Hand-over after the visit to a firm that rents out interim X-ray rooms while hospitals rebuild. They want a floor-mounted, motorised U-arm stand for digital radiography: tube at one end, flat detector at the other, always facing each other, for standing, seated and lying patients. They'll take 200 a year. Units change site several times a year, get bumped by beds, are wiped with disinfectant all day and do about 80 examinations daily with changing staff.

- Arm level: beam height 550 to 1500 mm, that span in 15 s. Arm angle −25° to +105° from level; level to upright in 12 s.
- Tube to panel: 1100 mm for table work, 1800 mm for chests.
- Detector tilts 40° each way, the tube turns 80°, the collimator 40°.
- A patient may pull the detector's handle with 200 N, and staff the console's grips with 200 N. Nothing may slip.
- Everything stays put in a power cut. No single failure may drop the arm more than 40 mm.
- It travels upright in a truck with 2.4 m of load height. Base at most 0.8 × 1.1 m, total at most 460 kg. It is anchored to concrete, with nothing on walls or ceiling. A wheeled patient table must roll over the base's edge.
- Detector front: at most 1.2 mm aluminium equivalent (IEC 60601-1-3).
- Given: tube unit 19 kg, 140 mm across, port with four M6 on an 84 mm circle; collimator 9 kg; panel 460 × 460 × 15 mm; grid 457 mm square; high-voltage cables 16 mm thick with 52 mm plugs; cabinet supply 48 V and 24 V DC.
- Wear parts and electronics are changed on site with the arm in place.
- Works cost without the imaging units: €12,000. Tooling: €60,000 in all.

We're a sheet-metal and machining shop, and two fitters build each stand.

---

**What has to be held up**

The given tube, collimator and panel, with the structure that carries them, come to about 190 kg of lifted mass (estimate). The X-ray axis runs 770 mm in front of the column, which leaves 435 mm between arm and axis for the patient. The weights then pull the column forward with about 0.77 kN m (63 kg at 0.77 m, 13 at 0.45, 75 at 0.28, 38 at 0.08).

**Decisions**

1. **Lift without a counterweight.** A counterweight would add about 190 kg to a stand of 392 kg and break the 460 kg limit. A long lift screw hangs everything on one nut. I take a winch with two 5 mm ropes, each able to bear the 2.06 kN alone (it breaks at about 13 kN by handbook). The 400 W motor gives 2.55 N m; × 100 in the worm gearbox × 0.5 efficiency on a 50 mm radius, that is 2.5 kN. Needed: 1.86 kN of weight plus 200 N from a patient. At 1500 rpm the ropes run at 78 mm/s. The 100 mm drum is 20 rope diameters across, and the stroke takes 3.9 turns in one layer.

2. **A catch for what the ropes don't cover.** If drum or gearbox fails, both ropes go slack. Two sprung pawls then fall into slots in the column, 25 mm apart. Their spring, of 1 mm wire with six working turns, pushes with 33 N at 92 mm below the pivot. That swings them in within about 22 ms (0.011 kg m², estimate); the taut ropes hold them off with 5.6 N m (1.86 kN at 3 mm) against its 3.0. Stopping 190 kg after 32 mm within 2.3 mm of give peaks at 57 kN. Each pawl's 28.5 kN acts 20 mm outside the spine. A 20 mm pin would see about 730 MPa, and 950 if the pawls passed a slot; quenched and tempered 42CrMo4 yields at about 750. The pin is therefore 22 mm thick and sees 545 and 720 MPa. Steel strips cover ropes and slots.

3. **A welded steel column.** A 10 mm face and a folded 6 mm shell make a box of 300 × 200 mm. An extrusion that large would spend tooling money on one die. Without its openings the box has about 49 × 10⁶ mm⁴, so 0.77 kN m bends it 0.1 mm at 1700 mm. The carriage rides on four sealed size 30 blocks, 280 mm apart in height: 0.77 kN m / 0.28 m / 2 is 1.4 kN a block, of about 30 kN rated (handbook). Seals are to keep the wiping out.

4. **Turning the arm.** A crossed-roller ring of 240 mm takes the overhang in one bearing. The arm keeps about 300 N m of unbalance (estimate), and 200 N at the handle, up to 1.11 m out with the detector tilted, adds about 220. The gearmotor's 130 N m × 5 × 0.95 gives about 600 N m. At the gear's 150 mm pitch radius that is 4 kN on the teeth, so gear and pinion must be hardened, which the model doesn't call for yet. The total ratio of 1000:1 turns the arm at 9°/s.

5. **A cast arm in two pieces.** The arm is about 2.4 m long and curved. A sheet weldment needs many seams and would still lack thick seats for hub, rail and tilt bearing. I sand-cast beam and arch hollow in A356 with 8 to 9 mm walls, weld them, and then machine the seats, so that the weld can't spoil their alignment. Two patterns cost far less than permanent dies.

6. **Changing the tube distance.** With the arm upright, about 51 kg (500 N) hangs along the beam. A belt would need a brake that never fails. A Tr18 × 4 screw has a lead angle of 4.5°, under its friction angle of about 7°, and locks itself; a safety nut follows the working one. 1.07 N m × 1.2 × 0.95 on a 4 mm lead at 0.38 efficiency gives about 720 N. One rail is cheaper than two, but its two blocks take all the roll: 38 kg at 0.41 m, 13 at 0.09 and 200 N at 0.55 m make about 275 N m.

7. **Three movements by hand.** Motors for tilt, swivel and collimator would cost more than they save staff.
   - Tilt: a lever closes a split clamp on a 60 mm spindle body. It should hold 80 N m at a friction of 0.15; the handle asks for about 45 (200 N at 0.22 m). Released, disc springs leave drag against the detector's unbalance. The spindle's 48 mm nose sees about 30 MPa.
   - Swivel: a tooth brake of 80 N m opens only under power. A grip's tip, 0.25 m out, asks for 50.
   - Collimator: it turns on a brass ring against spring plungers, held by four steel screws.

8. **A detector front that X-rays pass.** At 50 keV solid phenolic laminate reaches the limit at 4.4 mm (1.2 × 0.99 / 0.27). I split 3 mm of laminate into 1 and 2 mm skins on 2 mm of foam. This is about four times as stiff as 3 mm in one sheet, if the core's shear is left out. The grid lies 12 mm behind it.

9. **No cable through the hub.** Leads there would twist at every turn, and the high-voltage cables must go to the tube anyway. One 72 mm hose therefore carries them and the arm's leads to the tube support. A second loop runs back to a plug under the beam. Two smaller hoses feed the carriage.

10. **Stops and supply.** Three stop buttons open a contactor that cuts all three motors, and their brakes close. Keys move an axis only while held, which suits changing staff.

11. **A base for table and truck.** The floor plate is 720 × 1000 × 12 mm with four M12 anchors. Its front edge is ramped over 45 mm down to a 4 mm toe for the table's castors.

**Making 200 a year within the tooling budget**

- Plates, folded brackets and lids: laser-cut steel or aluminium, with no dies of their own. The brackets at the SID screw's ends and the detector's saddles are milled from plate.
- Large covers: 3 mm ABS, vacuum-formed with draft. Carriage cover and support cover are each formed as one shell and parted, so five forming tools serve seven pieces.
- Injection moulding: only the console case and the two neck halves, which need bosses or ribs inside.
- Sand casting: beam, arch and grips.
- Drum, hub, spindles and port ring: turned. Arm gear and pinion: hobbed.
- Bought: rails, slewing ring, gearmotors, screw, bearings, tooth brake, load cells, servo drives.

**Assembly and service**

1. Weld the column, mill its rail beds, screw it to the floor plate and fit rails and blocks.
2. Build the carriage with ring, hub and catch; hang it on the blocks; add rotation drive and winch.
3. Build the SID drive on the beam's rear plate, close the arm and screw it to the hub.
4. Fit rail, tube carriage, swivel, yoke, console, tube and collimator, then the detector.
5. Even the ropes with their turnbuckles under full load, then fit strips, shroud and cap.

The column weighs about 100 kg, so the two fitters need a hoist.

In service the carriage cover parts behind the beam, the beam's board comes out on its lid, and the rope clamps are reached from above with the cap off.

**Check against the brief**

- Beam height: met, 485 to 1695 mm between the end switches; 950 mm takes 12.2 s.
- Arm angle: met, −30° to +120°; 90° takes 10 s, if the hub is already high enough. From 550 mm the lift first takes 10.9 s (850 / 78), which misses the 12 s, so the controller runs both together. Started at once, they would bring a tilted detector within a few millimetres of the floor; it starts the turn 1 s behind, which leaves about 80 mm and takes 11 s without ramps, and is to be tested. The upright arm needs the hub above 1400 mm, where its swing clears the floor plate by about 118 mm; on the way there the controller lets the arm turn only as far as the lift's height allows at each moment, by both encoders. At 1400 mm the upright beam ends 2.52 m above the floor; question to the buyer: do the rooms allow that?
- Tube to panel: met, 1000 to 1800 mm.
- Tilt, swivel, collimator: met, 45°, 90° and 45° each way.
- 200 N at handle and grips: met by calculation for lift, rotation and swivel; the tilt clamp's friction and the single rail's roll stiffness are to be tested.
- Power cut: brakes, the self-locking screw and the tooth lock hold (lift: 2.06 kN × 50 mm / 100 is 1.0 of 5 N m; rotation: 520 / 1000 is 0.5 of 4); to be tested at full load.
- Drop of 40 mm: 32 mm if the winch fails during lowering, 25 by slot pitch and 7 in the 30 ms that the pawls may take to swing in; to be tested. A nose that lands between two slots isn't sure to hold in the next one, which passes it in about 14 ms and lets it in by about 3 mm instead of 6.5; 28.5 kN then press on the edge with about 630 MPa. If it slips off, the arm falls at least 57 mm. The slot after that passes the nose in about 9 ms and lets it in by only about 1.5 mm, so unless the first edge has slowed the arm, it may fall on to the lower lift stop. The need therefore counts as missed until nose, slots and spring are matched in a trial. A hold after 57 mm peaks at 75 kN; with 10 kg more for the second gearmotor below it is 77 kN and about 740 MPa. With mass and give estimated, that is too near the pin's yield point: the pin must be thicker. Missed for the rotation: if its pinion or gearbox breaks, nothing else keeps the arm from swinging under its unbalance. A second gearmotor like the first, with its own brake and pinion, must turn the gear along with it, and the carriage must grow to take it. Each alone can hold the 520 N m (300 + 220) with its 600; the drop by its play is to be tested. The model below has neither this gearmotor, nor the matched catch and its thicker pin, nor the other changes that this text calls for, and all of them hold up its release. A catch may mark the slot's edge (28.5 kN on 15 × 6.5 mm is 292 MPa).
- Height: met, 2122 mm with the arm lowered. Base: met, 720 × 1000 mm. Mass: 392 kg estimated and about 10 more with the second gearmotor, to be weighed.
- Anchoring: met, by four floor anchors: 1.1 kN m (0.77, and 200 N at 1.7 m) over 0.96 m pulls the rear two with 1.2 kN, and each bonded M12 bears over 10 in sound concrete (handbook). Table: only the front edge is ramped; rolling over it is to be tested. From the side a castor meets a 12 mm step, so the side edges must be ramped too.
- Detector front: 0.9 mm at 50 keV and 1.1 mm at 60 keV by handbook values; to be tested.
- Daily duty: rope and gear life to be tested. Tooth pressure is high, about 1130 MPa (estimate), and hardened C45 endures about 1100 (handbook): the gear must be wider or of better steel.
- Moves, bumps, disinfectant: not shown. The arm needs a support for the truck, which isn't in the model yet; a bed's push must be worked out, and ABS, paint, rails and seals tested with the buyer's disinfectants.
- Service with the arm in place: met for ropes, boards and covers; missed for the SID drive, whose plate faces the carriage, and for the rotation's ring, gear and gearmotor, which sit behind the arm. For these the arm must come off the hub. The SID drive must be made to come out lengthwise through the beam's free end, and each gearmotor sideways while the other holds the arm. Question to the buyer: may ring and gear be changed with the arm off?
- Works cost and tooling: not costed; quotes must settle both before release. Formed covers, sand castings, a single SID rail and hand-moved tilt, swivel and collimator serve them.

design.py (build123d, millimetres) builds the pieces and their assembly, and ends with product, the parts list, where each made piece names the folder of its shop programs. Its other words: bodies: what moves as one, the first standing still; joins: how the copies of a body hold; joints: a tree, each at 0 in the pose drawn; stops: copies that meet at the end of a range; couples: gears, screws, belts and cables; followers: pushed along until they touch; springs: their two ends; cables: drawn only; order: each copy with the way it comes from, and how far; show: about six seconds of the product at work; stands: false if it is held, hung or bolted down; mounted: what a wall, door or bench holds; carries: the load of its use; yearly: how many are made in a year; spec: the ratings, loads, sizes and flows of such a product; drives: what moves each axis; tools: tool points with their payload; unit: two parts of one bought reducer or screw; tolerances: datums, sizes and fits that matter, by piece. Part 1 of 6:

FILE: design.py
"""Floor-mounted, motorized U-arm stand for digital radiography: lift, arm rotation, SID, detector tilt, tube swivel and collimator swivel."""

import functools
import math

from build123d import *


# Unless a piece says otherwise its axes are those of the front view: x to the right, y up, z forward from the column's face.
RIGHT, LEFT, UP, DOWN, FRONT, BACK = (1, 0, 0), (-1, 0, 0), (0, 1, 0), (0, -1, 0), (0, 0, 1), (0, 0, -1)
ADD, CUT, KEEP = Mode.ADD, Mode.SUBTRACT, Mode.INTERSECT

# ---- Axes
HUB_HEIGHT, HUB_LOW, HUB_HIGH = 1230, 480, 1700
ARM_RANGE = (-30, 120)  # from level; 90 stands the tube above the detector
FOCUS_X, SID_TRAVEL = 930, 800  # SID 1800 as drawn, 1000 at the other end
RAY_Z = 770
TILT_X, TILT_RANGE = -930, 45
SWIVEL_RANGE, COLLIMATOR_RANGE = 90, 45
LIFT_TRIP = 5  # the lift's end switches open so far before its stops, which leaves a stroke of 1210
ARM_TRIP, ARM_OVERRUN, SID_TRIP, SID_OVERRUN = 0.5, 2, 2, 6  # how far beyond the range an end switch opens, and a stop is met

# ---- Standard parts
PITCH = {3: 0.5, 4: 0.7, 5: 0.8, 6: 1, 8: 1.25, 10: 1.5, 16: 2}
CLEAR = {3: 3.4, 4: 4.5, 5: 5.5, 6: 6.6, 8: 9, 10: 11, 12: 13.5}
CAP_HEAD = {3: (5.5, 2.5), 4: (7, 3), 5: (8.5, 4), 6: (10, 5), 8: (13, 6), 10: (16, 8)}  # ISO 4762: head, key
COUNTERBORE = {5: (10, 5.5), 6: (11, 6.5), 8: (14.5, 8.5), 10: (17.5, 10.5)}
RAIL_W, RAIL_H, RAIL_PITCH, RAIL_SEAT = 28, 26, 80, 14  # size 30 profile rail, M8
BLOCK_W, BLOCK_L, BLOCK_H, BLOCK_HOLES = 60, 98, 45, 40  # size 30 block, four M8
DRUM_BEARING, SWIVEL_BEARING, TILT_BEARING = (25, 47, 12), (40, 68, 15), (50, 80, 16)  # 6005, 6008, 6010
LEAD_IN, MOULD_DRAFT = 0.5, 0.6
PRESS, JOURNAL_FIT = 0.02, 0.01  # on the diameter: an outer ring or a dowel in its bored or reamed seat; a ground k5 journal in its inner ring
SLIP, KEYED_PLAY, PILOT_PLAY = 0.04, 0.08, 0.16  # on the diameter: a turned shaft in its hub; in a hub that a set screw draws tight; a large pilot in a milled seat
WASHERS = {12: (13, 24, 2.5)}  # ISO 7089: bore, outside, thickness
BUSH_HOLE, BUSH_BORE, BUSH_L = 14, 10, 11  # nylon cable bush
MOULD_LEAN = math.tan(math.radians(MOULD_DRAFT))

# ---- Floor plate and column
FLOOR_X, FLOOR_Y, FLOOR_T, RAMP_W, RAMP_TOE = (-180, 540), (-490, 510), 12, 45, 4  # in plan, y toward the wall
ANCHORS = [(490, -25), (490, 470), (-120, 470), (-120, 300)]  # the two behind the column
COLUMN_W, COLUMN_TOP = 300, 1978
COLUMN_D, COLUMN_FACE_T, COLUMN_WALL, COLUMN_R = 200, 10, 6, 14
FLANGE_W, FLANGE_D, FLANGE_T = 356, 220, 15
FLANGE_HOLES = [(x, y) for x in (-165, 165) for y in (15, 100, 185)]
COLUMN_FOOT = FLOOR_T + FLANGE_T
LIFT_RAIL_X, LIFT_RAIL_FOOT, LIFT_RAIL_END, LIFT_RAIL_SCREWS = 122, 274, 12, 22
RAIL_BED, RAIL_BED_R = 0.5, 10.5  # milled after welding
LIFT_RAIL_JOINT, RAIL_SEAM = 72, 0.5
LIFT_RAIL_HOLES = [(x, LIFT_RAIL_FOOT + LIFT_RAIL_END + k * RAIL_PITCH) for x in (-LIFT_RAIL_X, LIFT_RAIL_X) for k in range(LIFT_RAIL_SCREWS)]
STRIP_X, STRIP_W, STRIP_T, STRIP_Z, STRIP_HOLES = 30, 34, 1, 32, (240, 254, 1983)
STOP_D, STOP_H, LIFT_STOPS = 22, 28, (311, 1910)
SHROUD_W, SHROUD_Y, SHROUD_Z, SHROUD_T = 275, (142, 272), 39, 1.5
HOLDER_Y, HOLDER_H, HOLDER_SCREW_X = 185, 25, 70
STRIP_BLOCK_Y, TENSION_Z, STRIP_SPRING = (208, 262), 25, (6.2, 12.5, 0, 10)  # a screw and disc springs keep 500 N on each strip
LADDER_FIRST, LADDER_PITCH, LADDER_SLOTS, LADDER_SLOT = 439, 25, 49, (18, 14)  # for the fall catch, behind the strips
SERVICE_Y, SERVICE_SIZE, HATCH_Y, HATCH_SIZE, COVER_LAP, COVER_T = 410, (190, 600), 1750, (190, 300), 25, 4  # rear openings
SERVICE_HOLES = [(x, y) for x in (-108, 108) for y in (-290, 0, 290)]
HATCH_HOLES = [(x, y) for x in (-108, 108) for y in (-140, 140)]
SIDE_COVERS, SIDE_COVER_Z, SIDE_COVER_W = {"lower": (690, 420), "upper": (1610, 260)}, -105, 130  # middle and height, on the column's right
TUBE_HOSE, POWER_HOSE, DATA_HOSE, HEAD_SLEEVE = 72, 54, 40, 32
GLAND_THREAD = {TUBE_HOSE: 63, POWER_HOSE: 50, DATA_HOSE: 40, HEAD_SLEEVE: 32}  # metric conduit threads, 1.5 pitch
ELBOWS = {TUBE_HOSE: ((-60, 1500, -COLUMN_D), RIGHT), POWER_HOSE: ((-15, 1180, -COLUMN_D), DOWN), DATA_HOSE: ((88, 1180, -COLUMN_D), DOWN)}  # place, and the way that the hose leaves
COLUMN_STOP = (COLUMN_W / 2, 1400, -110)  # a stop button within reach whatever the arm's angle

# ---- Electrics on the service cover, about its middle
BOARD_SIZE, BOARD_T, BOARD_HOLES, STANDOFF_D, STANDOFF_L = (110, 80), 1.6, [(x, y) for x in (-50, 50) for y in (-35, 35)], 4.2, 14
CONNECTOR_AT, CONNECTOR_SIZE, ENTRY_AT, ENTRY_SIZE = (-45, -240), (36, 80), (50, -240), (60, 80)
FUSES_AT, CONTACTOR_AT, CONTROL_AT, DRIVES_AT = (-40, -150), (-40, -75), (-30, 25), [(-35, 135), (-35, 240)]
CONTROL_SOCKETS = {
    "supply": (-34, -30), "host": (-16, -32), "coil": (1, -32), "stop": (16, -32), "cells": (33, -32), "drives": (-32, 32), "arm bus": (-8, 32), "head": (15, 32), "lamp": (34, 32),
    "lock": (47, 17), "slack": (47, 0), "carriage": (47, -17), "low end": (-47, -12), "high end": (-47, 12),
}
FUSES_SIZE, CONTACTOR_SIZE, DRIVE_SIZE, UNIT_EAR, EAR_T = (70, 44, 48), (70, 45, 78), (86, 76, 32), 6, 4
EARTH_HOLES, LUG_T, LUG_L = [(40, y) for y in (-165, -135, -105, -75)], 2, 22  # from the cabinet; to the column, the arm and the tube
COLUMN_EARTH, BEAM_EARTH, YOKE_EARTH = (40, 770), (270, 50), (-32, -64)

# ---- Winch under the cap
HEAD_W, HEAD_T, TONGUE_W, ROPE_SLOT = 302.8, 10, 110, (88, 13)
ROPE_D, ROPE_Z, DRUM_PITCH_D, DRUM_Y = 5, 19, 100, 2055
DRUM_Z = ROPE_Z - DRUM_PITCH_D / 2
DRUM_L, DRUM_FLANGE_D, DRUM_FLANGE_T, DRUM_CREST_D, DRUM_RELIEF_D, DRUM_BORE = 100, 110, 3, 98.8, 94.5, 30
# Each rope has 2.2 turns on at the lift's foot and 6.1 at its top, where it leaves 38 from the middle: one more turn would fit
GROOVE_ROOT, GROOVE_ANGLE, GROOVE_PITCH, GROOVE_SPAN = 3, 60, 5.5, (8, 41)  # the rope lies on a flat root between straight flanks
GROOVE_CHAMFER = 1.5  # at both ends of a bed, so that the crest doesn't run out as a feather
ROPE_END_Z, ROPE_END_ANGLE, ROPE_END_L, ROPE_CLAMP_X, ROPE_CLAMP_L = 4.5, -45, 55, (-8, 8), 8
ROPE_FLAT_X, ROPE_FLAT_W = 26, 6.6  # one spot face for both cross holes
COIL_TURNS = 4 + (90 - ROPE_END_ANGLE) / 360  # as drawn, up to the drum's top
KEEPER_D, KEEPER_L, KEEPER_NECK, KEEPERS = 16, 97, (12, 7), (61.5, (-40, 40))  # radius and angles: they pass the turns by 1, half the grooves' depth
WINCH_W, WINCH_T, WINCH_Z, WINCH_TOP = 116, 6, (-150, 12), 2106
WINCH_FEET = [(x, z) for x in (-24, 24) for z in (-100, -135)]
LIFT_BOX_W, LIFT_BOX_CENTRES, LIFT_MOTOR_D = 80, 63, 78
LIFT_BOX_HOLES = [(x, y) for x in (-33, 33) for y in (-36, 36)]
DRUM_HOUSING_D, DRUM_HOUSING_T, DRUM_HOUSING_PCD = 84, 8, 70
DRUM_KEY, BOX_KEY = (8, 7, 63), (8, 7, 56)  # DIN 6885 A
CAP_W, CAP_Y, CAP_Z, CAP_R, CAP_EDGE, CAP_WALL = 310, (1970, 2122), (-206, 42), 30, 6, 3
CAP_DRAFT = 1.5
CAP_SCREW_Z = (-40, -170)

# ---- Lift carriage, about the hub's axis
LIFT_BLOCKS = [(x, y) for x in (-LIFT_RAIL_X, LIFT_RAIL_X) for y in (-140, 140)]
CARRIAGE_T, CARRIAGE_H = 15, 199.6
CARRIAGE_FACE = BLOCK_H + CARRIAGE_T
CARRIAGE_OUTLINE = [(-157, -CARRIAGE_H, 12), (198, -CARRIAGE_H, 12), (249, -152, 12), (249, 152, 12), (198, CARRIAGE_H, 12), (-157, CARRIAGE_H, 12)]
CARRIAGE_EARS, EAR_Y, EAR_W = (-159.6, 251.6), (-50, 50), 30  # the cover's side walls are screwed to these
CARRIAGE_WAY, CARRIAGE_WAY_D = (172, 172), 32
CARRIAGE_CABLES = {"motor": (5, -6, 8), "encoder": (5, 7, 5), "brake": (-7, 6, 4), "switches": (-7, -5, 3)}  # x, y and diameter in the insert
HOOD_OUTLINE = [(-163, -203, 15), (203, -203, 15), (255, -155, 15), (255, 155, 15), (203, 203, 15), (-163, 203, 15)]
HOOD_Z, HOOD_DEPTH, HOOD_EDGE, HOOD_DRAFT, HOOD_SCREW_X, SHELL_WALL = 38, 162, 8, 1, (-70, 70), 3
SPINE_T, SPINE_Z, SPINE_SCREWS, SPINE_DOWELS = 20, 30, (-146, 150, 182), (-127, 166)
SPINE_DOWEL_HOLE, SPINE_DOWEL_ZONE = 10.05, 0.04  # both dowels bear the catch, so neither has a slot: each pair of holes is reamed in one set-up, within this zone
SPINE_Y = (LIFT_STOPS[0] + STOP_D / 2 - HUB_LOW, LIFT_STOPS[1] - STOP_D / 2 - HUB_HIGH)
# The catch lets the arm's 190 kg fall 32 mm: with 2.3 mm of give that is 57 kN at the peak, 545 MPa in the pin and 360 MPa in the spine's two dowels
CATCH_PIVOT, CATCH_PIN, CATCH_PIN_L, CATCH_SEAT, CATCH_BORE, CATCH_SWING = (75, 16), 22, 75, 21.96, 22.2, 3.3  # pivot: y, z
PAWL_T, PAWL_TOP, PAWL_NOSE, PAWL_BACK, SENSING_GAP = 15, 108, -72, 2.5, 1.5
CELL_D, CELL_L, TERMINAL_L = 16, 24, 28  # a load cell between each pawl and its rope
# A turnbuckle over each cell takes up 6 or lets out 12: they are set until both cells read alike, through windows in the carriage plate, and locked
ADJUSTER_FLATS, ADJUSTER_L, ADJUSTER_STUD, ADJUSTER_GAP, ADJUSTER_WINDOW = 13, 35, 22, 8, (18, 66, 130, 183)  # DIN 1479 M8
CELL_Y, ADJUSTER_Y = PAWL_TOP + CELL_L / 2, PAWL_TOP + CELL_L + ADJUSTER_GAP
ADJUSTER_LID_LAP, ADJUSTER_LID_HOLES = 2, [(x, 166) for x in (-11, 11)]
TERMINAL_Y = ADJUSTER_Y + ADJUSTER_L + ADJUSTER_GAP
LIFT_SWITCHES = (HUB_LOW + LIFT_TRIP + PAWL_NOSE, HUB_HIGH - LIFT_TRIP + PAWL_TOP)  # a pawl's nose and top are their targets
BRIDGE_Y, BRIDGE_T, BRIDGE_SCREWS, SPRING_Y, SLACK_Y = (-42, -7), 20, (-34, -15), -17, -33
SPRING_OD, SPRING_WIRE, SPRING_FITTED, SPRING_FREE = 9, 1, 14, 24  # eight turns, six of them working: 33 N as fitted, 16 N with the pawls in
RING_BORE, RING_SPLIT, RING_OD, RING_T, RING_RECESS, RING_PCD = 115, 178, 240, 28, 2, (139, 217)  # crossed-roller slewing ring
RING_Z, RING_SCREWS = CARRIAGE_FACE - RING_RECESS, 12
HUB_BORE, HUB_D, HUB_FOOT_D, HUB_FLANGE_D, HUB_FLANGE_T = 78, 130, 160, 196, 12
HUB_PCD, HUB_ANGLES, HUB_DOWEL = 98, (20, 60, 120, 160, 200, 240, 300, 340), (-49, 0)
ARM_MODULE, ARM_TEETH, ARM_PINION_TEETH, ARM_GEAR_Z, ARM_GEAR_T, ARM_GEAR_BORE, ARM_GEAR_PCD, BACKLASH = 3, 100, 20, 146, 20, 150, 174, 0.15
ARM_PINION_ANGLE, ARM_PINION_T, ARM_PINION_BORE = -10 * 360 / ARM_TEETH, 24, 25
ARM_BOX_T, ARM_BOX_CENTRES, ARM_BOX_HALF, ARM_BOX_HOLES = 80, 63, 54, [(x, y) for x in (-30, 30) for y in (-30, 30)]
POST_R, POST_ANGLE, POST_L, POST_T, POST_TIP, POST_ROOT, POST_SCREWS = 133, 157.5, 83, 20, 22, 56, (-16, 16)
SWITCH_SIZE, SWITCH_FACE_X, SWITCH_FACE_D = (22, 10, 10), 7, 6  # all four flat switches sense through their tops, beside the screw and away from the cable
ARM_SWITCH_R = 151.5  # to the middle of the sensing face
POST_FLAG_T, POST_FLAG_R, POST_FLAG_SCREWS = 2, 157, (22, 35)  # the screws from the post's tip
ARM_SWITCH_ANGLES = [POST_ANGLE + end + math.copysign(ARM_TRIP + math.degrees(math.asin(POST_TIP / 2 / ARM_SWITCH_R)), end) for end in ARM_RANGE]
ARM_SWITCH_SCREW_R = ARM_SWITCH_R + SWITCH_FACE_X
HOSE_SHELF_Y, HOSE_SHELF_T, POWER_GLAND, DATA_GLAND, SHELF_SCREWS = -150, 4, (288, -2), (200, -2), [(175, -105), (228, -105)]

# ---- Arm, about the hub's axis, z from its rear face
ARM_Z, ARM_DEPTH, ARM_EDGE, BEAM_HALF = 215, 120, 5, 107
ARM_WALL, ARM_DRAFT = 8, 2
ARM_OUTLINE = [
    (-192, -BEAM_HALF, 55), (1117, -BEAM_HALF, 16), (1117, BEAM_HALF, 16), (152, BEAM_HALF, 6),  # beam
    (20, 272, 560), (-370, 470, 1500), (-700, 580, 2000), (-1069, 641, 85),  # back of the arch
    (-1397, -94, 260), (-854, -94, 65), (-854, 94, 65), (-1133, 94, 70),  # leg and foot
    (-972, 456, 55), (-650, 411, 1400), (-300, 256, 500), (-192, 158, 110),  # throat
]
ARM_JOINT, ARM_JOINT_ANGLE = (-400, 380), -24  # two castings, welded and dressed flush
HUB_SEAT_Z, RAIL_RIB_Z, RAIL_RIB_W, TILT_BOSS_Z, TILT_BOSS_D, TILT_SEAT_Z = 100, 104, 28, 96, 104, 114
ARM_RIBS = [(-850, 520, -12), (-60, 170, -50)]  # cross ribs with a cable hole: x, y, angle
BEAM_WINDOW, BEAM_PLATE_X, BEAM_PLATE_HALF, BEAM_PLATE_T = (92, 1090, -72, 72), (74, 1106), 94, 5
BEAM_PLATE_HOLES = [(100 + 140 * k, y) for k in range(8) for y in (-83, 83)]
ARM_HATCHES, ARM_HATCH_SIZE, ARM_LID_SIZE, ARM_LID_T = [(-604, 468, -19), (-1118, 330, 66), (-215, 290, -38)], (200, 114), (244, 126), 2
ARM_LID_HOLES = [(x, y) for x in (-111, 111) for y in (-42, 42)]
PAD_X, PAD_NOSE, PAD_HALF, PAD_T, PAD_EDGE = (-67, 1060), 40, 56, 8, 2
SID_RAIL_X, SID_RAIL_END, SID_RAIL_SCREWS = -50, 20, 14
SID_RAIL_HOLES = [(SID_RAIL_X + SID_RAIL_END + k * RAIL_PITCH, 0) for k in range(SID_RAIL_SCREWS)]
SCALE_Y, SCALE_STEP, SCALE_TICKS, TICK_W, TICK_DEPTH = -94, 50, 15, 2, 0.6
DIAL_AT, DIAL_R, DIAL_SPAN, DIAL_TICK_R, DIAL_STEP = (-597, 490), (42, 69), (148, 360), 77, 10
DIAL_BOSS_Z, DIAL_BUSH, NEEDLE_T, DIAL_BACK_T, DIAL_SWING = 106, (8, 5), 3, 2, (-135, 100)
SLEEVE_OUTLET = (480, 35)  # x, z under the beam, where the black sleeve ends in the arm's plug
ARM_PLUG_D, ARM_PLUG_L = 40, 36
SOCKET_FLANGE, SOCKET_SCREWS, SOCKET_HOLE, SOCKET_TAIL, SOCKET_NOSE = (46, 3), 36, 32, 3, (34, 12)
ARM_LEADS = {"supply": (0, -7, 9), "earth": (8, -1, 4), "bus": (-8, 0, 6), "data": (-3, 7, 6), "dose": (5, 7, 6)}  # x, z and diameter in the socket
DUCT_X, DUCT_SIZE, DUCT_WALL = (135, 405), (40, 25), 1.5  # on the beam's floor, under the nut's way

# ---- SID drive in the beam
SCREW_D, SCREW_LEAD, SCREW_Y, SCREW_Z = 18, 4, -34, 76.5  # Tr18 x 4, ISO 2904: its lead angle of 4.5 degrees locks itself
NUT_D, NUT_L, NUT_FLANGE, NUT_PCD, SAFETY_NUT_L, WEAR_GAP, NUT_DOG = 28, 32, (48, 12), 38, 20, 2, (8, 6)
TANG_X, TANG_W, TANG_T, TANG_TOP, TANG_SCREWS, TANG_SLOT = 975, 40, 10, -68, (-12, 12), 11.5
TANG_FOOT, TANG_MOUNTS = -122, (-60, 15)
TANG_ENDS = (TANG_X - SID_TRAVEL - SID_OVERRUN - TANG_W / 2, TANG_X + SID_OVERRUN + TANG_W / 2)
# Places on the screw's brackets are about its axis: x toward the beam plate, y up, z along the beam
NUT_BRACKET, BRACKET_T, BRACKET_TOP, BRACKET_FOOT = (-25, 35, TANG_TOP - SCREW_Y, 26), 12, SCREW_Z - 110, TANG_TOP - SCREW_Y - 2
BUFFER_D, BUFFER_L, BUFFER_AT = 20, 25, (26, -24)
TAIL_X, DRIVE_X = TANG_ENDS[0] - BUFFER_L - BRACKET_T, TANG_ENDS[1] + BUFFER_L
TAIL_SCREWS, DRIVE_SCREWS = (-22, 18), (-22, 34, 92)
FIXED_UNIT, FLOATING_UNIT = (12, 36, 17, 54, 10, 44), (10, 34, 8, 52, 7, 42)  # FK12, FF12: bore, pilot and its length, flange and its thickness, screws' circle
LOCK_NUT_L, PULLEY_BORE, PULLEY_W, PULLEY_HUB, BELT_W = 8, 10, 13, (22, 10), 9
BELT_PITCH, PULLEY_TEETH, BELT_CENTRES, BELT_ANGLE, BELT_X = 5, (20, 24), 80, 63, DRIVE_X + 37.5  # HTD 5M: the motor's pulley, the screw's
MOTOR_PILOT, MOTOR_PCD, BELT_TAKE_UP, PULLEY_FLAT = 25, 50, 6, 4.5
FLAG_D, FLAG_Y, FLAG_DEPTH = 10, -56, 10
SID_SWITCHES = [(end + side * (SID_TRIP + FLAG_D / 2 - SWITCH_FACE_X), FLAG_Y) for side, end in ((-1, TANG_X - SID_TRAVEL), (1, TANG_X))]  # their screws
AXIS_BOARD = (660, 24)
BOARD_WINDOW, BOARD_LID_SIZE, BOARD_LID_HOLES = (120, 88), (152, 104), [(x, y) for x in (-69, 69) for y in (-40, 40)]
AXIS_SOCKETS = {"supply": (-6, 30), "motor": (26, 30), "bus": (-47, 10), "encoder": (47, -14), "brake": (30, -32), "high end": (12, -32), "low end": (-4, -32), "branch": (-28, -32)}

# ---- Tilt bearing and clamp in the foot of the arch
TILT_WINDOW = [(-1060, -62, 100), (-870, -62, 30), (-870, 68, 30), (-1060, 68, 60), (-1125, 108, 15), (-1190, 108, 15), (-1175, 40, 60)]
TILT_PLATE = [(-1085, -87, 190), (-861, -87, 58), (-861, 87, 58), (-1072, 87, 60), (-1120, 140, 12), (-1236, 140, 15), (-1208, 22, 160)]
TILT_PLATE_T, TILT_PLATE_HOLES, TILT_DOWELS = 8, [(-905, -76), (-905, 77), (-1010, -77), (-1010, 79), (-1132, -22), (-1202, 62), (-1150, 125)], [(-965, -77), (-1205, 124)]
TILT_CAP_D, TILT_CAP_T, TILT_CAP_PCD, TILT_CAP_ANGLES, TILT_REAR_Z = 128, 26, 104, (0, 110, 250), -21
SPINDLE_BORE, SPINDLE_BODY, SPINDLE_SHOULDER, SPINDLE_NOSE, SPINDLE_END, SPINDLE_PORT, SPINDLE_PORT_Z = 30, 60, (56, 2), 48, 505, 22, 36
SPINDLE_CABLES = {"branch": (4.5, 2.5, 7), "data": (-4.5, 2.5, 6), "dose": (0, -5, 6)}
SPINDLE_KEY, WAVE_SPRING = (8, 7, 22), (71, 79, 0, 2)  # DIN 6885 A; bore, outside and faces, as fitted
TILT_PIN, TILT_PIN_Z, TILT_PIN_DEPTH, TILT_STOP_R = 10, 6, 11.5, 50
# At a friction of 0.15 the lever's 3 kN across the slit hold 80 N m; with it loose, the disc springs' 725 N leave 13 N m of drag against the detector's 7.5
CLAMP_X, CLAMP_HALF, CLAMP_Z, CLAMP_SLIT, CLAMP_MOUNTS = (-76, 53), 40, (58, 94), 2, [(-62, y) for y in (-14, 14)]
CLAMP_PLAY, CLAMP_HINGE, CLAMP_HINGE_ANGLE, CLAMP_NOTCH = 0.1, 5, 150, 10  # hard anodising takes half the play, and 30 N close the rest
LEVER_X, LEVER_Y, LEVER_Z, LEVER_SLEEVE, DRAG_Z, DRAG_SPRING, DRAG_KEY_HOLE = 41, -100, 83, 16, 66, (8.2, 16, 0, 6.4), 8
DRAG_SPOT_D, DRAG_SPOT_Y = 10, -81.5  # the key hole's spot face in the round underside
CLAMP_SCREWS, CLAMP_THREAD = [(10, LEVER_Z), (8, DRAG_Z)], 23  # size and z; both go in from below

# ---- Detector: x forward from the X-ray axis, y down, z from the seam toward the tube
SEAM_X, SEAM_GAP, FRONT_SHELL_H, FRONT_SHELL_EDGE, SHELL_DRAFT = -890, 1, 50, 14, 2.5
REAR_SHELL_H, REAR_SHELL_BEVEL = 90, 25
SHELL_OUTLINE = [(-262, -265, 38), (-80, -265, 120), (0, -248, 160), (80, -265, 120), (257, -265, 38), (290, 0, 1700), (257, 265, 38), (80, 265, 120), (0, 248, 160), (-80, 265, 120), (-262, 265, 38)]
FACE_SIZE, FACE_T, FACE_FLANGE = 430, 5, (450, 470)  # a sandwich, whose backing is the flange under the shell and on the guides
FACE_SKIN_T, FACE_BACKING_T = 1, FACE_T - SHELL_WALL  # the whole face is 0.9 mm Al equivalent, IEC 60601-1-3 allows 1.2
FACE_CORE_T = FACE_T - FACE_SKIN_T - FACE_BACKING_T
GRID_SLOT_Z, GRID_SLOT_HALF, GRID_SLOT_CUTTER, FINGER_NOTCH_Z = (25, 39), 229, 50, 23  # half: to the centres of its round ends
FRAME_X, FRAME_HALF, FRAME_Z = (-250, 245), 246, (-3, 5)
RIB_X, RIB_Y, RIB_T, RIB_H, RIB_SCREWS, RIB_HOLES = (-240, 232), 60, 12, 60, (-225, -160, -95, -30, 55, 135, 215), (15, 95, 175)
PANEL_SIZE, PANEL_T, CHAMBER_T, GRID_SIZE, GRID_T = 460, 15, 4, 457, 3  # ISO 4090 cassette size
PANEL_HOLES = [(x, y) for x in (-190, 190) for y in (-120, 120)]
TRAY_Z, TRAY_T, TRAY_HALF, TRAY_BOW, GRIP_SCREWS = 27, 3, 232, (254, 279), [(250, y) for y in (-45, 45)]
TRAY_GRIP_X, TRAY_GRIP_HALF, FINGER_NOTCH = (244, 257, 284), 84, [(255, -58, 6), (280, -86, 6), (300, -86, 6), (300, 86, 6), (280, 86, 6), (255, 58, 6)]
TRAY_CATCH_X, TRAY_NOTCH, TRAY_BALL, TRAY_LEAD = 120, 0.8, 3.5, (30, 3)  # the lead: length and depth of the tapers at its inner end
GUIDE_X, GUIDE_Y, GUIDE_MOUTH = (-240, 190), (224, 246), (40, 237)  # the mouth: its length, and its y at the end
GUIDE_WAIST, GUIDE_LEDGE, GUIDE_SHOULDER = 105, 238, 35  # relieved for the shell's waist
GUIDE_TOP, GUIDE_SCREWS = FRONT_SHELL_H - FACE_T, [(x, 239) for x in (-200, -20, 140)]
SHELL_POSTS, SHELL_POST_D = [(x, s * y) for x, y in ((-240, 200), (215, 240)) for s in (-1, 1)], 12
SADDLES, SADDLE_T, SADDLE_HALF, SADDLE_SCREW_Y = (-205, -65), 25, 52, 40
HANDLE_Y, HANDLE_D, HANDLE_WALL, HANDLE_R, HANDLE_BOW_R, HANDLE_X, HANDLE_SCREW_X = 197, 25, 2, 55, 780, (125, 324, 352), (150, 210)
SPACERS, SPACER_D, SPACER_SPIGOT = [(x, y) for x in (*HANDLE_SCREW_X, -200) for y in (-HANDLE_Y, HANDLE_Y)], 16, 12
EDGE_Z, EDGE_PAD_Y, EDGE_LAMPS, EDGE_WINDOW, DETECTOR_STOP = 32, 142, [(43, 38), (43, 22)], (28, 30), (150, -120)  # on the rear shell
EDGE_PAD, EDGE_DISH, DISH_DEPTH, DISH_DRAFT, DISH_FLARE = (72, 24), (86, 28), 0.8, 0.5, 70  # the dish runs out toward the back, so that it leaves the tool
TERMINALS_AT, TERMINALS_SIZE = (180, 0), (70, 30, 24)  # behind the frame
NECK_X, NECK_HALF, NECK_Z, NECK_R, NECK_RING, NECK_WALL, NECK_SLIT = (-45, 65), 70, (366, 505), 16, (138, 338), 3, 0.6  # about the tilt axis
NECK_COLLARS, NECK_BORE, NECK_SCREW_Y, NECK_SEAT = (385, 490), SPINDLE_NOSE - KEYED_PLAY, 31, 4.5  # split collars that grip the spindle
NECK_FILLET, NECK_ROOT = NECK_WALL / 2, 1  # inside, between walls and at the roots of collars and bosses
NECK_SCREWS = [(y, z) for y in (-NECK_SCREW_Y, NECK_SCREW_Y) for z in NECK_COLLARS]

# ---- Tube head
SID_BLOCKS = [(811, 0), (960, 0)]
SWIVEL_X = FOCUS_X - 60  # through the centre of mass of tube, collimator, yoke and console
SLIDE_Z = ARM_Z + ARM_DEPTH + PAD_T + BLOCK_H
SLIDE_X, SLIDE_Y, SLIDE_T, SLIDE_PORT, SLIDE_PORT_D = (665.6, 1010.4), (-110, 76.4), 15, (738, -34), 28
SUPPORT_WALL, SUPPORT_EDGE, SUPPORT_SKIRT, SUPPORT_SCREW_Y, SUPPORT_SCREW_TOP = 3, 6, (-135, 420), (-52, 52), (750, 960)
SUPPORT_X, SUPPORT_Z, SUPPORT_HALF = (660, 1016), (345, 430, 600), 82  # z of the rear edge, the knee and the front
SUPPORT_DRAFT, SUPPORT_SWELL = 2.5, 0.15  # the formed flank comes out so much thicker near its rim
SUPPORT_NOSE, SUPPORT_SEAM = [(945, SUPPORT_Z[2]), (780, SUPPORT_Z[2]), (685, 535)], 792  # behind the collimator
HOSE_INLET, SLEEVE_INLET, CABLE_OUTLET, OUTLET_D, OUTLET_SLOT = (730, 478), (880, 366), (764, 546), (36, 25), 18  # x, z; the lower outlet's and the upper's diameter
OUTLET_CABLES = {"anode": (5, 7, 16), "stator": (-8, -3, 9), "lamp": (1, -10, 6), "head": (10, -7, 6), "earth": (-9, 7, 4)}  # x, z and diameter in the lower one
HOSE_BRACKET_X, HOSE_BRACKET_Y, HOSE_BRACKET_T, HOSE_BRACKET_SCREWS = (686, 790), 65, 3, [(x, y) for x in (700, 770) for y in (-48, -4, 44)]
SWIVEL_Z = SLIDE_Z + SLIDE_T
SWIVEL_L, SWIVEL_FLANGE, SWIVEL_PCD, SWIVEL_D, LOCK_ROOM, SWIVEL_REAR = 201, (146, 12), 128, 112, (96, 67), 82
LOCK_SIZE, LOCK_PCD, LOCK_BORE, DETENT_Z, SWIVEL_PIN, SWIVEL_PIN_R, SWIVEL_KEY = (92, 42), 80, 25, 135, 10, 45, (8, 7, 36)
LOCK_HUB_L, END_PLAY = 54, 0.2  # the hub seats on the spindle, clear of the bearing
DIMPLE_D, DIMPLE_PILOT, DETENT_BALL, DETENT_SIZE = 8.5, (4, 3), 10, (16, 33)  # the ball bears all round in a 90 degree countersink, under the journal's surface
PIVOT_FLANGE, PIVOT_FLANGE_Z, PIVOT_PCD = (76, 12), 213, 56
SWIVEL_PLATE_T, SWIVEL_PLATE_HALF, YOKE_SCREWS, YOKE_DOWELS = 20, 45, [(x, y) for x in (-33, 28) for y in (-34, 34)], [(-3, y) for y in (-34, 34)]  # about the focal spot
YOKE_T, YOKE_R, YOKE_HALF, YOKE_LEG, YOKE_FRONT = 8, 12, 70, 45, 84  # about the focal spot
TUBE_D, TUBE_HALF, TUBE_CAP, PORT_X, PORT_PCD, PORT_BORE = 140, 228, 28, -74, 84, 64  # four M6 round the tube's port
HORN_Y, HORN_Z, HORN_D, HORN_X, PLUG_L = 160, -92, 64, (-28, 55), 40
PORT_RING_L, PORT_RING_D, PORT_RING_NECK, PORT_CONE_Z, PORT_SPIGOT, THRUST_T = 18, 120, 104, 6, (70, 11), 1
COLLIMATOR_X, COLLIMATOR_Y, COLLIMATOR_Z, COLLAR_D, COLLAR_SCREW_X = (-318, -101), 107, 115, 146, -91
COLLAR_PIN_R = 66.5  # a pin in the yoke runs in a slot of the collar
PLUNGER_ANGLES, RETAINER_ANGLES = (90, 270), (60, 120, 240, 300)  # round the collar, from the front
RETAINER_L, RETAINER_TIP, RETAINER_PLAY, RETAINER_SEAT = 25, 2, 0.05, (15.5, 0.5)  # ISO 4027 M8; the seat is its lock nut's spot face
LAMP_COVER, LAMP_LEAD, UNDERSIDE_SCREWS, LEAD_GLAND_L = (-258, -40, 36), (-163, 0), [(-112, z) for z in (-78, 78)], 12  # x, z under the collimator, and the cover's diameter
CONTROL_BOX, KNOB_X, KNOB_Y = ((-258, -102), 98, 155), -176, 44
CONSOLE_OUTLINE = [(8, -160, 22), (86, 0, 230), (8, 160, 22), (-77, 110, 12), (-46, 0, 260), (-77, -110, 12)]
CONSOLE_BACK_T, CONSOLE_DEPTH, CONSOLE_EDGE, CONSOLE_WALL, OVERLAY_T = 8, 76, 7, 4, 1
GATE_POCKET, GATE_LIP = (6, 1.5), 1  # diameter and depth in the back, behind a lip: it takes the vestige of the case's gate
CONSOLE_Z = YOKE_FRONT + CONSOLE_BACK_T
OVERLAY_OUTLINE = [(-3, -139, 12), (40, -36, 20), (-26, -25, 23), (-26, 25, 23), (40, 36, 20), (-3, 139, 12), (-60, 101, 8), (-34, 0, 240), (-60, -101, 8)]
KEYS, KEY_D, CONSOLE_LAMP = [(x, s * y) for s in (1, -1) for x, y in ((-5, 108), (-36, 92), (-9, 74))], 18, (-34, 0)
KEY_BOARD_OUTLINE = [(-46, -108, 3), (-15, -121, 3), (6, -121, 3), (34, -50, 3), (34, 50, 3), (6, 121, 3), (-15, 121, 3), (-46, 108, 3)]
CONSOLE_PORT, KEY_SOCKETS = (-38, -88), {"bus": (-14, -45), "stop": (-14, 45), "release": (12, 45)}
CONSOLE_BOSS_Z, KEY_BOARD_Z, KEY_BOARD_HOLES = 55, 60, [(x, s * y) for x, y in ((-38, 58), (8, 92)) for s in (-1, 1)]
CONSOLE_BOSSES, CONSOLE_MOUNTS = [(x, s * y) for x, y in ((4, 136), (-54, 76)) for s in (-1, 1)], [(x, y) for x in (-20, 32) for y in (-52, 52)]
GRIP_ALONG, GRIP_Z, GRIP_BEND_R, GRIP_TURN = 24, 48, 200, 41
GRIP_GAP, GRIP_SPIGOT, GRIP_PIN_X, GRIP_POST, GRIP_POST_SCREWS = 0.4, (20, 5), -6.5, (30, 20, GRIP_Z + 8), (-8, 8)
CONSOLE_STOP_Z, RELEASE_ANGLE = 22, 20  # the stop button and the swivel's release, in the bowed side


# ---- Shapes that many pieces share
def path(corners, closed=True):
    """Lines and tangent arcs through corners (x, y) or (x, y, radius)."""
    points, edges = [Vector(c[0], c[1]) for c in corners], []
    start = here = None
    for k, (corner, point) in enumerate(zip(corners, points)):
        radius = corner[2] if len(corner) > 2 else 0
        a, b = (point - points[k - 1]).normalized(), (points[(k + 1) % len(points)] - point).normalized()
        turn = math.atan2(a.cross(b).Z, a.dot(b))
        run = radius * abs(math.tan(turn / 2))
        if here is None:
            start = point - a * run
        elif (point - a * run - here).length > 1e-6:
            assert (point - a * run - here).dot(a) > 0, f"no room for the radius at {corner}"
            edges.append(Edge.make_line(here, point - a * run))
        if radius:
            edges.append(Edge.make_three_point_arc(point - a * run, point + (b - a).normalized() * (radius / math.cos(turn / 2) - radius), point + b * run))
        here = point + b * run
    return edges + ([Edge.make_line(here, start)] if closed and (here - start).length > 1e-6 else [])


def outline(corners):
    face = Face(Wire(path(corners)))
    return face if face.normal_at().Z > 0 else -face


def rectangle(x0, x1, y0, y1, r=0):
    return outline([(x0, y0, r), (x1, y0, r), (x1, y1, r), (x0, y1, r)])


def centred(size, r=0, x=0, y=0):
    return rectangle(x - size[0] / 2, x + size[0] / 2, y - size[1] / 2, y + size[1] / 2, r)


def disc(d, x=0, y=0):
    return Face(Wire.make_circle(d / 2, Plane((x, y, 0))))


def polar(r, angle, x=0, y=0):
    return x + r * math.cos(math.radians(angle)), y + r * math.sin(math.radians(angle))


def circle_of(pcd, count, first=0):
    return [polar(pcd / 2, first + 360 * k / count) for k in range(count)]


def ring_holes(outer):
    return circle_of(RING_PCD[outer], RING_SCREWS, 180 / RING_SCREWS)


def on(points, z):
    return [(x, y, z) for x, y in points]


def moved(points, x, y, angle=0):
    c, s = math.cos(math.radians(angle)), math.sin(math.radians(angle))
    return [(x + u * c - v * s, y + u * s + v * c) for u, v in points]


def at(point, way=FRONT, x_dir=None):
    """A place whose z points along way."""
    return Plane(point, x_dir=x_dir or (BACK if abs(way[0]) == 1 else RIGHT if way[0] == 0 else FRONT), z_dir=way).location


SIDE = Plane((0, 0, 0), x_dir=FRONT, z_dir=LEFT).location  # a sketch in (z, y), extruded toward -x
PLAN = Plane((0, 0, 0), x_dir=RIGHT, z_dir=DOWN).location  # a sketch in (x, z), extruded toward -y


def slab(faces, z0, z1, mode=ADD, place=Location()):
    """Extrudes one sketch or several from z0 to z1."""
    faces = faces if isinstance(faces, list) else [faces]
    extrude([place * Pos(0, 0, min(z0, z1)) * f for f in faces], amount=abs(z1 - z0), dir=Plane(place).z_dir, mode=mode)


def block(x0, x1, y0, y1, z0, z1, mode=ADD, r=0):
    slab(rectangle(x0, x1, y0, y1, r), z0, z1, mode)


def drafted(faces, z0, z1, mode=ADD, place=Location(), draft=MOULD_DRAFT):
    """Extrudes from z0 to z1, narrowing by the mould's draft."""
    for face in faces if isinstance(faces, list) else [faces]:
        extrude(place * Pos(0, 0, z0) * (face if z1 > z0 else -face), amount=abs(z1 - z0), taper=draft, mode=mode)


def turned(profile, mode=ADD, place=Location()):
    """Revolves the corners (radius, z) about the z of place."""
    revolve(place * Plane.XZ.location * outline(profile), Axis(place.position, Plane(place).z_dir), mode=mode)


def sleeve(bore, steps, lead=LEAD_IN):
    """The profile of a turned piece with chamfered ends; steps are (diameter, from, to), in rising z."""
    (first, z0, _), (last, _, z1) = steps[0], steps[-1]
    outside = [(d / 2, z) for d, a, b in steps for z in (a, b)]
    outside = [(first / 2 - lead, z0), (first / 2, z0 + lead), *outside[1:-1], (last / 2, z1 - lead), (last / 2 - lead, z1)]
    return outside + ([(bore / 2 + lead, z1), (bore / 2, z1 - lead), (bore / 2, z0 + lead), (bore / 2 + lead, z0)] if bore else [(0, z1), (0, z0)])


def bore_through(d, z0, z1):
    """Cuts a bore along z with a lead-in at both ends."""
    r = d / 2
    turned([(0, z0), (r + LEAD_IN, z0), (r, z0 + LEAD_IN), (r, z1 - LEAD_IN), (r + LEAD_IN, z1), (0, z1)], CUT)


def swept(corners, section):
    """The solid whose side is the section (inset, z, radius), from bottom to top, carried round an anticlockwise outline."""
    sides, profile = [], path(section, closed=False)
    for edge in path(corners):
        way = edge.tangent_at(0)
        frame = Plane(edge.position_at(0), x_dir=Vector(-way.Y, way.X), z_dir=way)
        turn = way.get_signed_angle(edge.tangent_at(1), Vector(0, 0, 1))
        for line in profile:
            straight = edge.geom_type == GeomType.LINE
            sides.append(Face.extrude(frame * line, way * edge.length) if straight else Face.revolve(frame * line, abs(turn), Axis(edge.arc_center, (0, 0, turn))))
    rims = [[e for f in sides for e in f.edges() if abs(e.position_at(0).Z - z) + abs(e.position_at(1).Z - z) < 1e-5] for z in (section[0][1], section[-1][1])]
    return Solid(Shell(sides + [Face(Wire(rim)) for rim in rims])).fix()


def tub(corners, height, edge, draft, wall=0, foot=0):
    """The skin of a drafted cover with a rounded top edge; with a wall, the room inside it."""
    lean = math.tan(math.radians(draft))
    return swept(corners, [(wall + foot * lean, foot), (wall + (height - wall) * lean, height - wall, edge - wall), (edge + height * lean + 0.5, height - wall)])


def holes(points, d, depth, way=FRONT, head=None, sink=0):
    """Drills in at the points, on a face that looks along way; head: a counterbore (diameter, depth); sink: a 90 degree countersink's diameter."""
    mouth = [(head[0] / 2, 0), (head[0] / 2, -head[1]), (d / 2, -head[1])] if head else [(sink / 2, 0), (d / 2, (d - sink) / 2)] if sink else [(d / 2, 0)]
    tool = Solid.revolve(Plane.XZ * outline([(0, 0), *mouth, (d / 2, -depth), (0, -depth)]), 360, Axis.Z)
    add([at(p, way) * tool for p in points], mode=CUT)


def tapped(points, size, depth, way=FRONT):
    """Blind tapped holes, drilled three pitches deeper than their thread."""
    holes(points, round(size - PITCH[size] + 0.01, 1), depth + 3 * PITCH[size], way, head=(size, depth))


def slot(length, width, x=0, y=0, angle=0):
    return Pos(x, y) * Rot(0, 0, angle) * centred((length, width), width / 2)


def tick(x, y, length, angle):
    return slot(length, TICK_W, *polar(length / 2, angle, x, y), angle)


def toothed(module, teeth):
    """An involute spur gear's outline, 20 degrees, with a tooth on +x."""
    pitch, pressure = module * teeth / 2, math.radians(20)
    base, tip, root = pitch * math.cos(pressure), pitch + module, pitch - 1.25 * module
    involute = lambda r: math.tan(a := math.acos(min(base / r, 1))) - a
    half = lambda r: math.degrees((math.pi * module / 2 - BACKLASH) / 2 / pitch + involute(pitch) - involute(r))
    low = max(base, root)
    radii, edges = [low + (tip - low) * k / 4 for k in range(5)], []
    for k in range(teeth):
        middle, step = 360 * k / teeth, 360 / teeth
        edges += [Edge.make_spline([Vector(*polar(r, middle + side * half(r))) for r in radii]) for side in (-1, 1)]
        edges.append(Edge.make_three_point_arc(*(polar(tip, middle + side * half(tip)) for side in (-1, 0, 1))))
        edges.append(Edge.make_three_point_arc(*(polar(root, middle + a) for a in (half(low), step / 2, step - half(low)))))
        if low > root:
            edges += [Edge.make_line(polar(root, middle + side * half(low)), polar(low, middle + side * half(low))) for side in (-1, 1)]
    face = Face(Wire.combine(edges)[0])
    return face if face.normal_at().Z > 0 else -face


def keyway_top(bore, key):
    """How far a hub's keyway reaches from the axis: the key lies 4 deep in its shaft, with 0.3 of play on top."""
    return bore / 2 + key[1] - 4 + 0.3


def keyway(bore, key):
    return rectangle(0, keyway_top(bore, key), -key[0] / 2, key[0] / 2)


def key_seat(d, key, z):
    """Mills a key's seat, centred on z, in the +x side of a shaft along z."""
    slab(slot(key[2], key[0], -z), d / 2 - 4, d, CUT, at((0, 0, 0), RIGHT))


def key_place(d, z):
    return at((d / 2 - 4, 0, z), RIGHT)


VIEW = Plane.XZ.location
HUB = VIEW * Pos(0, HUB_HEIGHT, -RAIL_BED)
ARM = HUB * Pos(0, 0, ARM_Z)
TILT = ARM * Pos(TILT_X, 0, 0)
DETECTOR = HUB * at((SEAM_X, 0, RAY_Z), RIGHT, FRONT)
DETECTOR_BACK = DETECTOR * Rot(180, 0, 0)
SWIVEL = HUB * Pos(SWIVEL_X, 0, SWIVEL_Z)
FOCUS = HUB * Pos(FOCUS_X, 0, RAY_Z)
CONSOLE = FOCUS * Pos(0, 0, CONSOLE_Z)
SERVICE = VIEW * Pos(0, SERVICE_Y, -COLUMN_D)
WINCH = VIEW * at((0, DRUM_Y, DRUM_Z), RIGHT)  # z along the drum to the right, x toward the wall
POST = HUB * Rot(0, 0, POST_ANGLE) * Pos(POST_R, 0, ARM_GEAR_Z - POST_L)
ARM_PINION_AT = polar(ARM_MODULE * (ARM_TEETH + ARM_PINION_TEETH) / 2, ARM_PINION_ANGLE)
ARM_BOX = HUB * Pos(*ARM_PINION_AT, CARRIAGE_FACE)
ARM_PINION = ARM_BOX * Rot(0, 0, ARM_PINION_ANGLE + 180 / ARM_PINION_TEETH)
SCREW = ARM * at((0, SCREW_Y, SCREW_Z), RIGHT)
SID_MOTOR_AT = Pos(*polar(BELT_CENTRES, BELT_ANGLE)) * Rot(0, 0, BELT_ANGLE)
SID_MOTOR = SCREW * SID_MOTOR_AT * at((0, 0, DRIVE_X), BACK)
DIAL = ARM * Pos(*DIAL_AT, DIAL_BOSS_Z - DIAL_BUSH[1])


# ---- Stand
def make_floor_plate():
    """Lies in plan; its front edge is ramped for the table's castors."""
    with BuildPart() as part:
        block(*FLOOR_X, *FLOOR_Y, 0, FLOOR_T, r=3)
        ramp = outline([(FLOOR_Y[0], RAMP_TOE), (FLOOR_Y[0] + RAMP_W, FLOOR_T), (FLOOR_Y[0], FLOOR_T)])
        slab(ramp, *FLOOR_X, CUT, Plane.YZ.location)
        holes(on(ANCHORS, FLOOR_T), CLEAR[12], FLOOR_T)
        holes(on(FLANGE_HOLES, FLOOR_T), 10, FLOOR_T)
    return part.part


def make_foot_flange():
    with BuildPart() as part:
        slab(centred((FLANGE_W, FLANGE_D), 6, 0, COLUMN_D / 2), 0, FLANGE_T)
        slab(centred((COLUMN_W - 50, COLUMN_D - 50), 20, 0, COLUMN_D / 2), 0, FLANGE_T, CUT)
        holes(on(FLANGE_HOLES, FLANGE_T), CLEAR[10], FLANGE_T)
    return part.part


def elbow_ears(hose):
    return [polar(hose / 2 + 14, a) for a in (0, 90, 180)]

def channel(half, back, leg, t, r):
    """A folded U: its back's outside lies at y = back, its legs end at y = leg."""
    inner = back + math.copysign(t, leg - back)
    return outline([(-half, leg), (-half, back, r + t), (half, back, r + t), (half, leg), (half - t, leg), (half - t, inner, r), (t - half, inner, r), (t - half, leg)])


def rail_beds():
    return [rectangle(x - RAIL_W / 2 - 0.5, x + RAIL_W / 2 + 0.5, LIFT_RAIL_FOOT - RAIL_BED_R, COLUMN_TOP + RAIL_BED_R, RAIL_BED_R) for x in (-LIFT_RAIL_X, LIFT_RAIL_X)]


def make_column_face():
    """The flat front of the column, at its height above the floor; it carries the rails."""
    with BuildPart() as part:
        block(-COLUMN_W / 2, COLUMN_W / 2, COLUMN_FOOT, COLUMN_TOP, -COLUMN_FACE_T, 0)
        slab([centred(LADDER_SLOT, 1.5, x, LADDER_FIRST + k * LADDER_PITCH) for x in (-STRIP_X, STRIP_X) for k in range(LADDER_SLOTS)], -COLUMN_FACE_T, 0, CUT)
        holes(on(LIFT_RAIL_HOLES + [(0, y) for y in LIFT_STOPS] + [(x, HOLDER_Y) for x in (-HOLDER_SCREW_X, HOLDER_SCREW_X)], 0), 8, COLUMN_FACE_T)
        holes([(STRIP_X, y, 0) for y in LIFT_SWITCHES], 8, COLUMN_FACE_T)
        slab(rail_beds(), -RAIL_BED, 0, CUT)
    return part.part


def make_column_shell():
    """The column's back and sides, folded from one plate."""
    with BuildPart() as part:
        slab(channel(COLUMN_W / 2, -COLUMN_D, -COLUMN_FACE_T, COLUMN_WALL, COLUMN_R - COLUMN_WALL), -COLUMN_FOOT, -COLUMN_TOP, ADD, PLAN)
        slab([centred(SERVICE_SIZE, 15, 0, SERVICE_Y), centred(HATCH_SIZE, 15, 0, HATCH_Y)], -COLUMN_D, COLUMN_WALL - COLUMN_D, CUT)
        holes(on(moved(SERVICE_HOLES, 0, SERVICE_Y) + moved(HATCH_HOLES, 0, HATCH_Y), -COLUMN_D), 5, COLUMN_WALL, BACK)
        holes(on([COLUMN_EARTH], -COLUMN_D), 4, COLUMN_WALL, BACK)
        holes([COLUMN_STOP], 16, COLUMN_WALL, RIGHT)
        for name, (_, height) in SIDE_COVERS.items():
            slab(centred((SIDE_COVER_W - 2 * COVER_LAP, height - 2 * COVER_LAP), 25), -COLUMN_WALL, 0, CUT, side_place(name))  # hand holes for the wiring
            holes([(side_place(name) * Pos(*p)).position for p in side_holes(name)], 5, COLUMN_WALL, RIGHT)
        for hose in ELBOWS:
            place = elbow_place(hose)
            slab(disc(hose), -COLUMN_WALL, 0, CUT, place)  # the widest passes a high-voltage plug of 52 beside a cable of 16
            holes([(place * Pos(*ear)).position for ear in elbow_ears(hose)], 5, COLUMN_WALL, BACK)
    return part.part


def side_place(name):
    return at((COLUMN_W / 2, SIDE_COVERS[name][0], SIDE_COVER_Z), RIGHT)


def side_holes(name):
    x, y = (SIDE_COVER_W - COVER_LAP) / 2, (SIDE_COVERS[name][1] - COVER_LAP) / 2
    return [(u, v) for u in (-x, x) for v in (-y, 0, y)]


def side_cover(name):
    with BuildPart() as part:
        slab(centred((SIDE_COVER_W, SIDE_COVERS[name][1]), 10), 0, COVER_T)
        holes(on(side_holes(name), COVER_T), CLEAR[5], COVER_T)
    return part.part


def make_lower_side_cover():
    return side_cover("lower")


def make_upper_side_cover():
    return side_cover("upper")


def elbow_place(hose):
    point, way = ELBOWS[hose]
    return at(point, BACK, Vector(BACK).cross(Vector(way)))


def make_head_plate():
    """Closes the column; its tongue holds the strips in front of the ropes."""
    w, t = HEAD_W / 2, TONGUE_W / 2
    with BuildPart() as part:
        slab(outline([(-w, -COLUMN_D, COLUMN_R), (w, -COLUMN_D, COLUMN_R), (w, 0, 3), (t, 0, 5), (t, STRIP_Z, 5), (-t, STRIP_Z, 5), (-t, 0, 5), (-w, 0, 3)]), -HEAD_T, 0, ADD, PLAN)
        slab([slot(*ROPE_SLOT, 0, ROPE_Z - 2), disc(LIFT_MOTOR_D + 4, (WINCH_W + LIFT_BOX_W) / 2, DRUM_Z - LIFT_BOX_CENTRES)], -HEAD_T, 0, CUT, PLAN)
        holes([(x, HEAD_T, z) for x, z in WINCH_FEET], 8, HEAD_T, UP)
        holes([(x, HEAD_T / 2, STRIP_Z) for x in (-STRIP_X, STRIP_X)], 4, 10)
        for side, way in ((1, RIGHT), (-1, LEFT)):
            tapped([(side * w, HEAD_T / 2, z) for z in CAP_SCREW_Z], 4, 11, way)
    return part.part


def make_strip():
    """A taut steel band in front of a rope and its ladder of slots."""
    with BuildPart() as part:
        block(-STRIP_W / 2, STRIP_W / 2, STRIP_HOLES[0] - 12, STRIP_HOLES[-1] + 8, 0, STRIP_T, r=2)
        holes([(0, y, STRIP_T) for y in STRIP_HOLES], CLEAR[4], STRIP_T)
    return part.part


def make_strip_block():
    """Ends a strip; the tension screw draws it down toward the holder."""
    with BuildPart() as part:
        block(-STRIP_Z / 2, STRIP_Z / 2, *STRIP_BLOCK_Y, 0, STRIP_Z)
        tapped([(0, y, STRIP_Z) for y in STRIP_HOLES[:2]], 4, 11)
        tapped([(0, STRIP_BLOCK_Y[0], TENSION_Z)], 6, 22, DOWN)
    return part.part


def make_strip_holder():
    half = SHROUD_W / 2 - SHROUD_T
    with BuildPart() as part:
        block(-half, half, -HOLDER_H / 2, HOLDER_H / 2, 0, STRIP_Z)
        holes([(x, 0, STRIP_Z) for x in (-HOLDER_SCREW_X, HOLDER_SCREW_X)], CLEAR[8], STRIP_Z, head=COUNTERBORE[8])
        holes([(x, HOLDER_H / 2, TENSION_Z) for x in (-STRIP_X, STRIP_X)], CLEAR[6], HOLDER_H, UP)
        for side, way in ((1, RIGHT), (-1, LEFT)):
            tapped([(side * half, 0, STRIP_Z / 2)], 4, 10, way)
    return part.part


def make_foot_shroud():
    with BuildPart() as part:
        slab(channel(SHROUD_W / 2, SHROUD_Z, 0.5, SHROUD_T, SHROUD_T), -SHROUD_Y[0], -SHROUD_Y[1], ADD, PLAN)
        holes([(SHROUD_W / 2, HOLDER_Y, STRIP_Z / 2)], CLEAR[4], SHROUD_W, RIGHT)
    return part.part


def make_lift_stop():
    with BuildPart() as part:
        turned(sleeve(0, [(STOP_D, 0, STOP_H)]))
        holes([(0, 0, STOP_H)], CLEAR[8], STOP_H, head=COUNTERBORE[8])
    return part.part


def unit_ears(place, size):
    return [(place[0] + side * (size[0] / 2 + UNIT_EAR), place[1]) for side in (-1, 1)]


def bulkhead_ears(place, size):
    return [(place[0], place[1] + side * (size[1] / 2 + 8)) for side in (-1, 1)]


SERVICE_UNIT_HOLES = unit_ears(FUSES_AT, FUSES_SIZE) + unit_ears(CONTACTOR_AT, CONTACTOR_SIZE) + [p for place in DRIVES_AT for p in unit_ears(place, DRIVE_SIZE)]
BULKHEAD_HOLES = bulkhead_ears(CONNECTOR_AT, CONNECTOR_SIZE) + bulkhead_ears(ENTRY_AT, ENTRY_SIZE)


def make_service_cover():
    """Carries the column's electrics on its inner face, z = 0."""
    with BuildPart() as part:
        slab(centred([s + 2 * COVER_LAP for s in SERVICE_SIZE], 10), -COVER_T, 0)
        slab([centred(CONNECTOR_SIZE, 3, *CONNECTOR_AT), centred(ENTRY_SIZE, 3, *ENTRY_AT)], -COVER_T, 0, CUT)
        slab([slot(36, 5, 60, 120 + 14 * k) for k in range(10)], -COVER_T, 0, CUT)  # vents beside the drives
        holes(on(SERVICE_HOLES, 0), CLEAR[5], COVER_T)
        holes(on(SERVICE_UNIT_HOLES + BULKHEAD_HOLES + EARTH_HOLES, 0), 4, COVER_T)
        holes(on(moved(BOARD_HOLES, *CONTROL_AT), 0), STANDOFF_D, COVER_T)
    return part.part


def make_motor_hatch():
    with BuildPart() as part:
        slab(centred([s + 2 * COVER_LAP for s in HATCH_SIZE], 10), -COVER_T, 0)
        slab([slot(120, 5, 0, 14 * k) for k in range(-4, 5)], -COVER_T, 0, CUT)
        holes(on(HATCH_HOLES, 0), CLEAR[5], COVER_T)
    return part.part


def winch_cheek(side, screws, size):
    """A folded angle beside the drum, about the drum's axis, with its foot turned inward."""
    foot, way = COLUMN_TOP + HEAD_T - DRUM_Y, (side, 0, 0)
    with BuildPart() as part:
        slab(channel(WINCH_W / 2, foot, WINCH_TOP - DRUM_Y, WINCH_T, 8), WINCH_Z[0] - DRUM_Z, WINCH_Z[1] - DRUM_Z)
        block(side * 2, -side * WINCH_W, -100, 100, -200, 200, CUT)
        holes([(side * WINCH_W / 2, 0, 0)], 42, WINCH_T, way)
        holes([(side * WINCH_W / 2, y, z) for z, y in screws], size, WINCH_T, way)
        holes([(x, foot, z - DRUM_Z) for x, z in WINCH_FEET if x * side > 0], CLEAR[8], WINCH_T, DOWN)
    return part.part


def make_gearbox_cheek():
    return winch_cheek(1, LIFT_BOX_HOLES, 6)


KEEPER_HOLES = [polar(KEEPERS[0], angle) for angle in KEEPERS[1]]


def make_bearing_cheek():
    with BuildPart() as part:
        add(winch_cheek(-1, circle_of(DRUM_HOUSING_PCD, 4, 45), 5))
        holes([(-WINCH_W / 2, y, -x) for x, y in KEEPER_HOLES], CLEAR[6], WINCH_T, LEFT)
    return part.part


def make_rope_keeper():
    """Keeps the turns of a slack rope in their groove; its neck passes the drum's flange."""
    neck, length = KEEPER_NECK
    with BuildPart() as part:
        turned(sleeve(0, [(neck, 0, length), (KEEPER_D, length, KEEPER_L)]))
        tapped([(0, 0, 0)], 6, 16, BACK)
    return part.part


ROPE_END = polar(DRUM_PITCH_D / 2, ROPE_END_ANGLE)
ROPE_CLAMPS = [(x, z) for x in ROPE_CLAMP_X for z in (ROPE_END_Z, -ROPE_END_Z)]
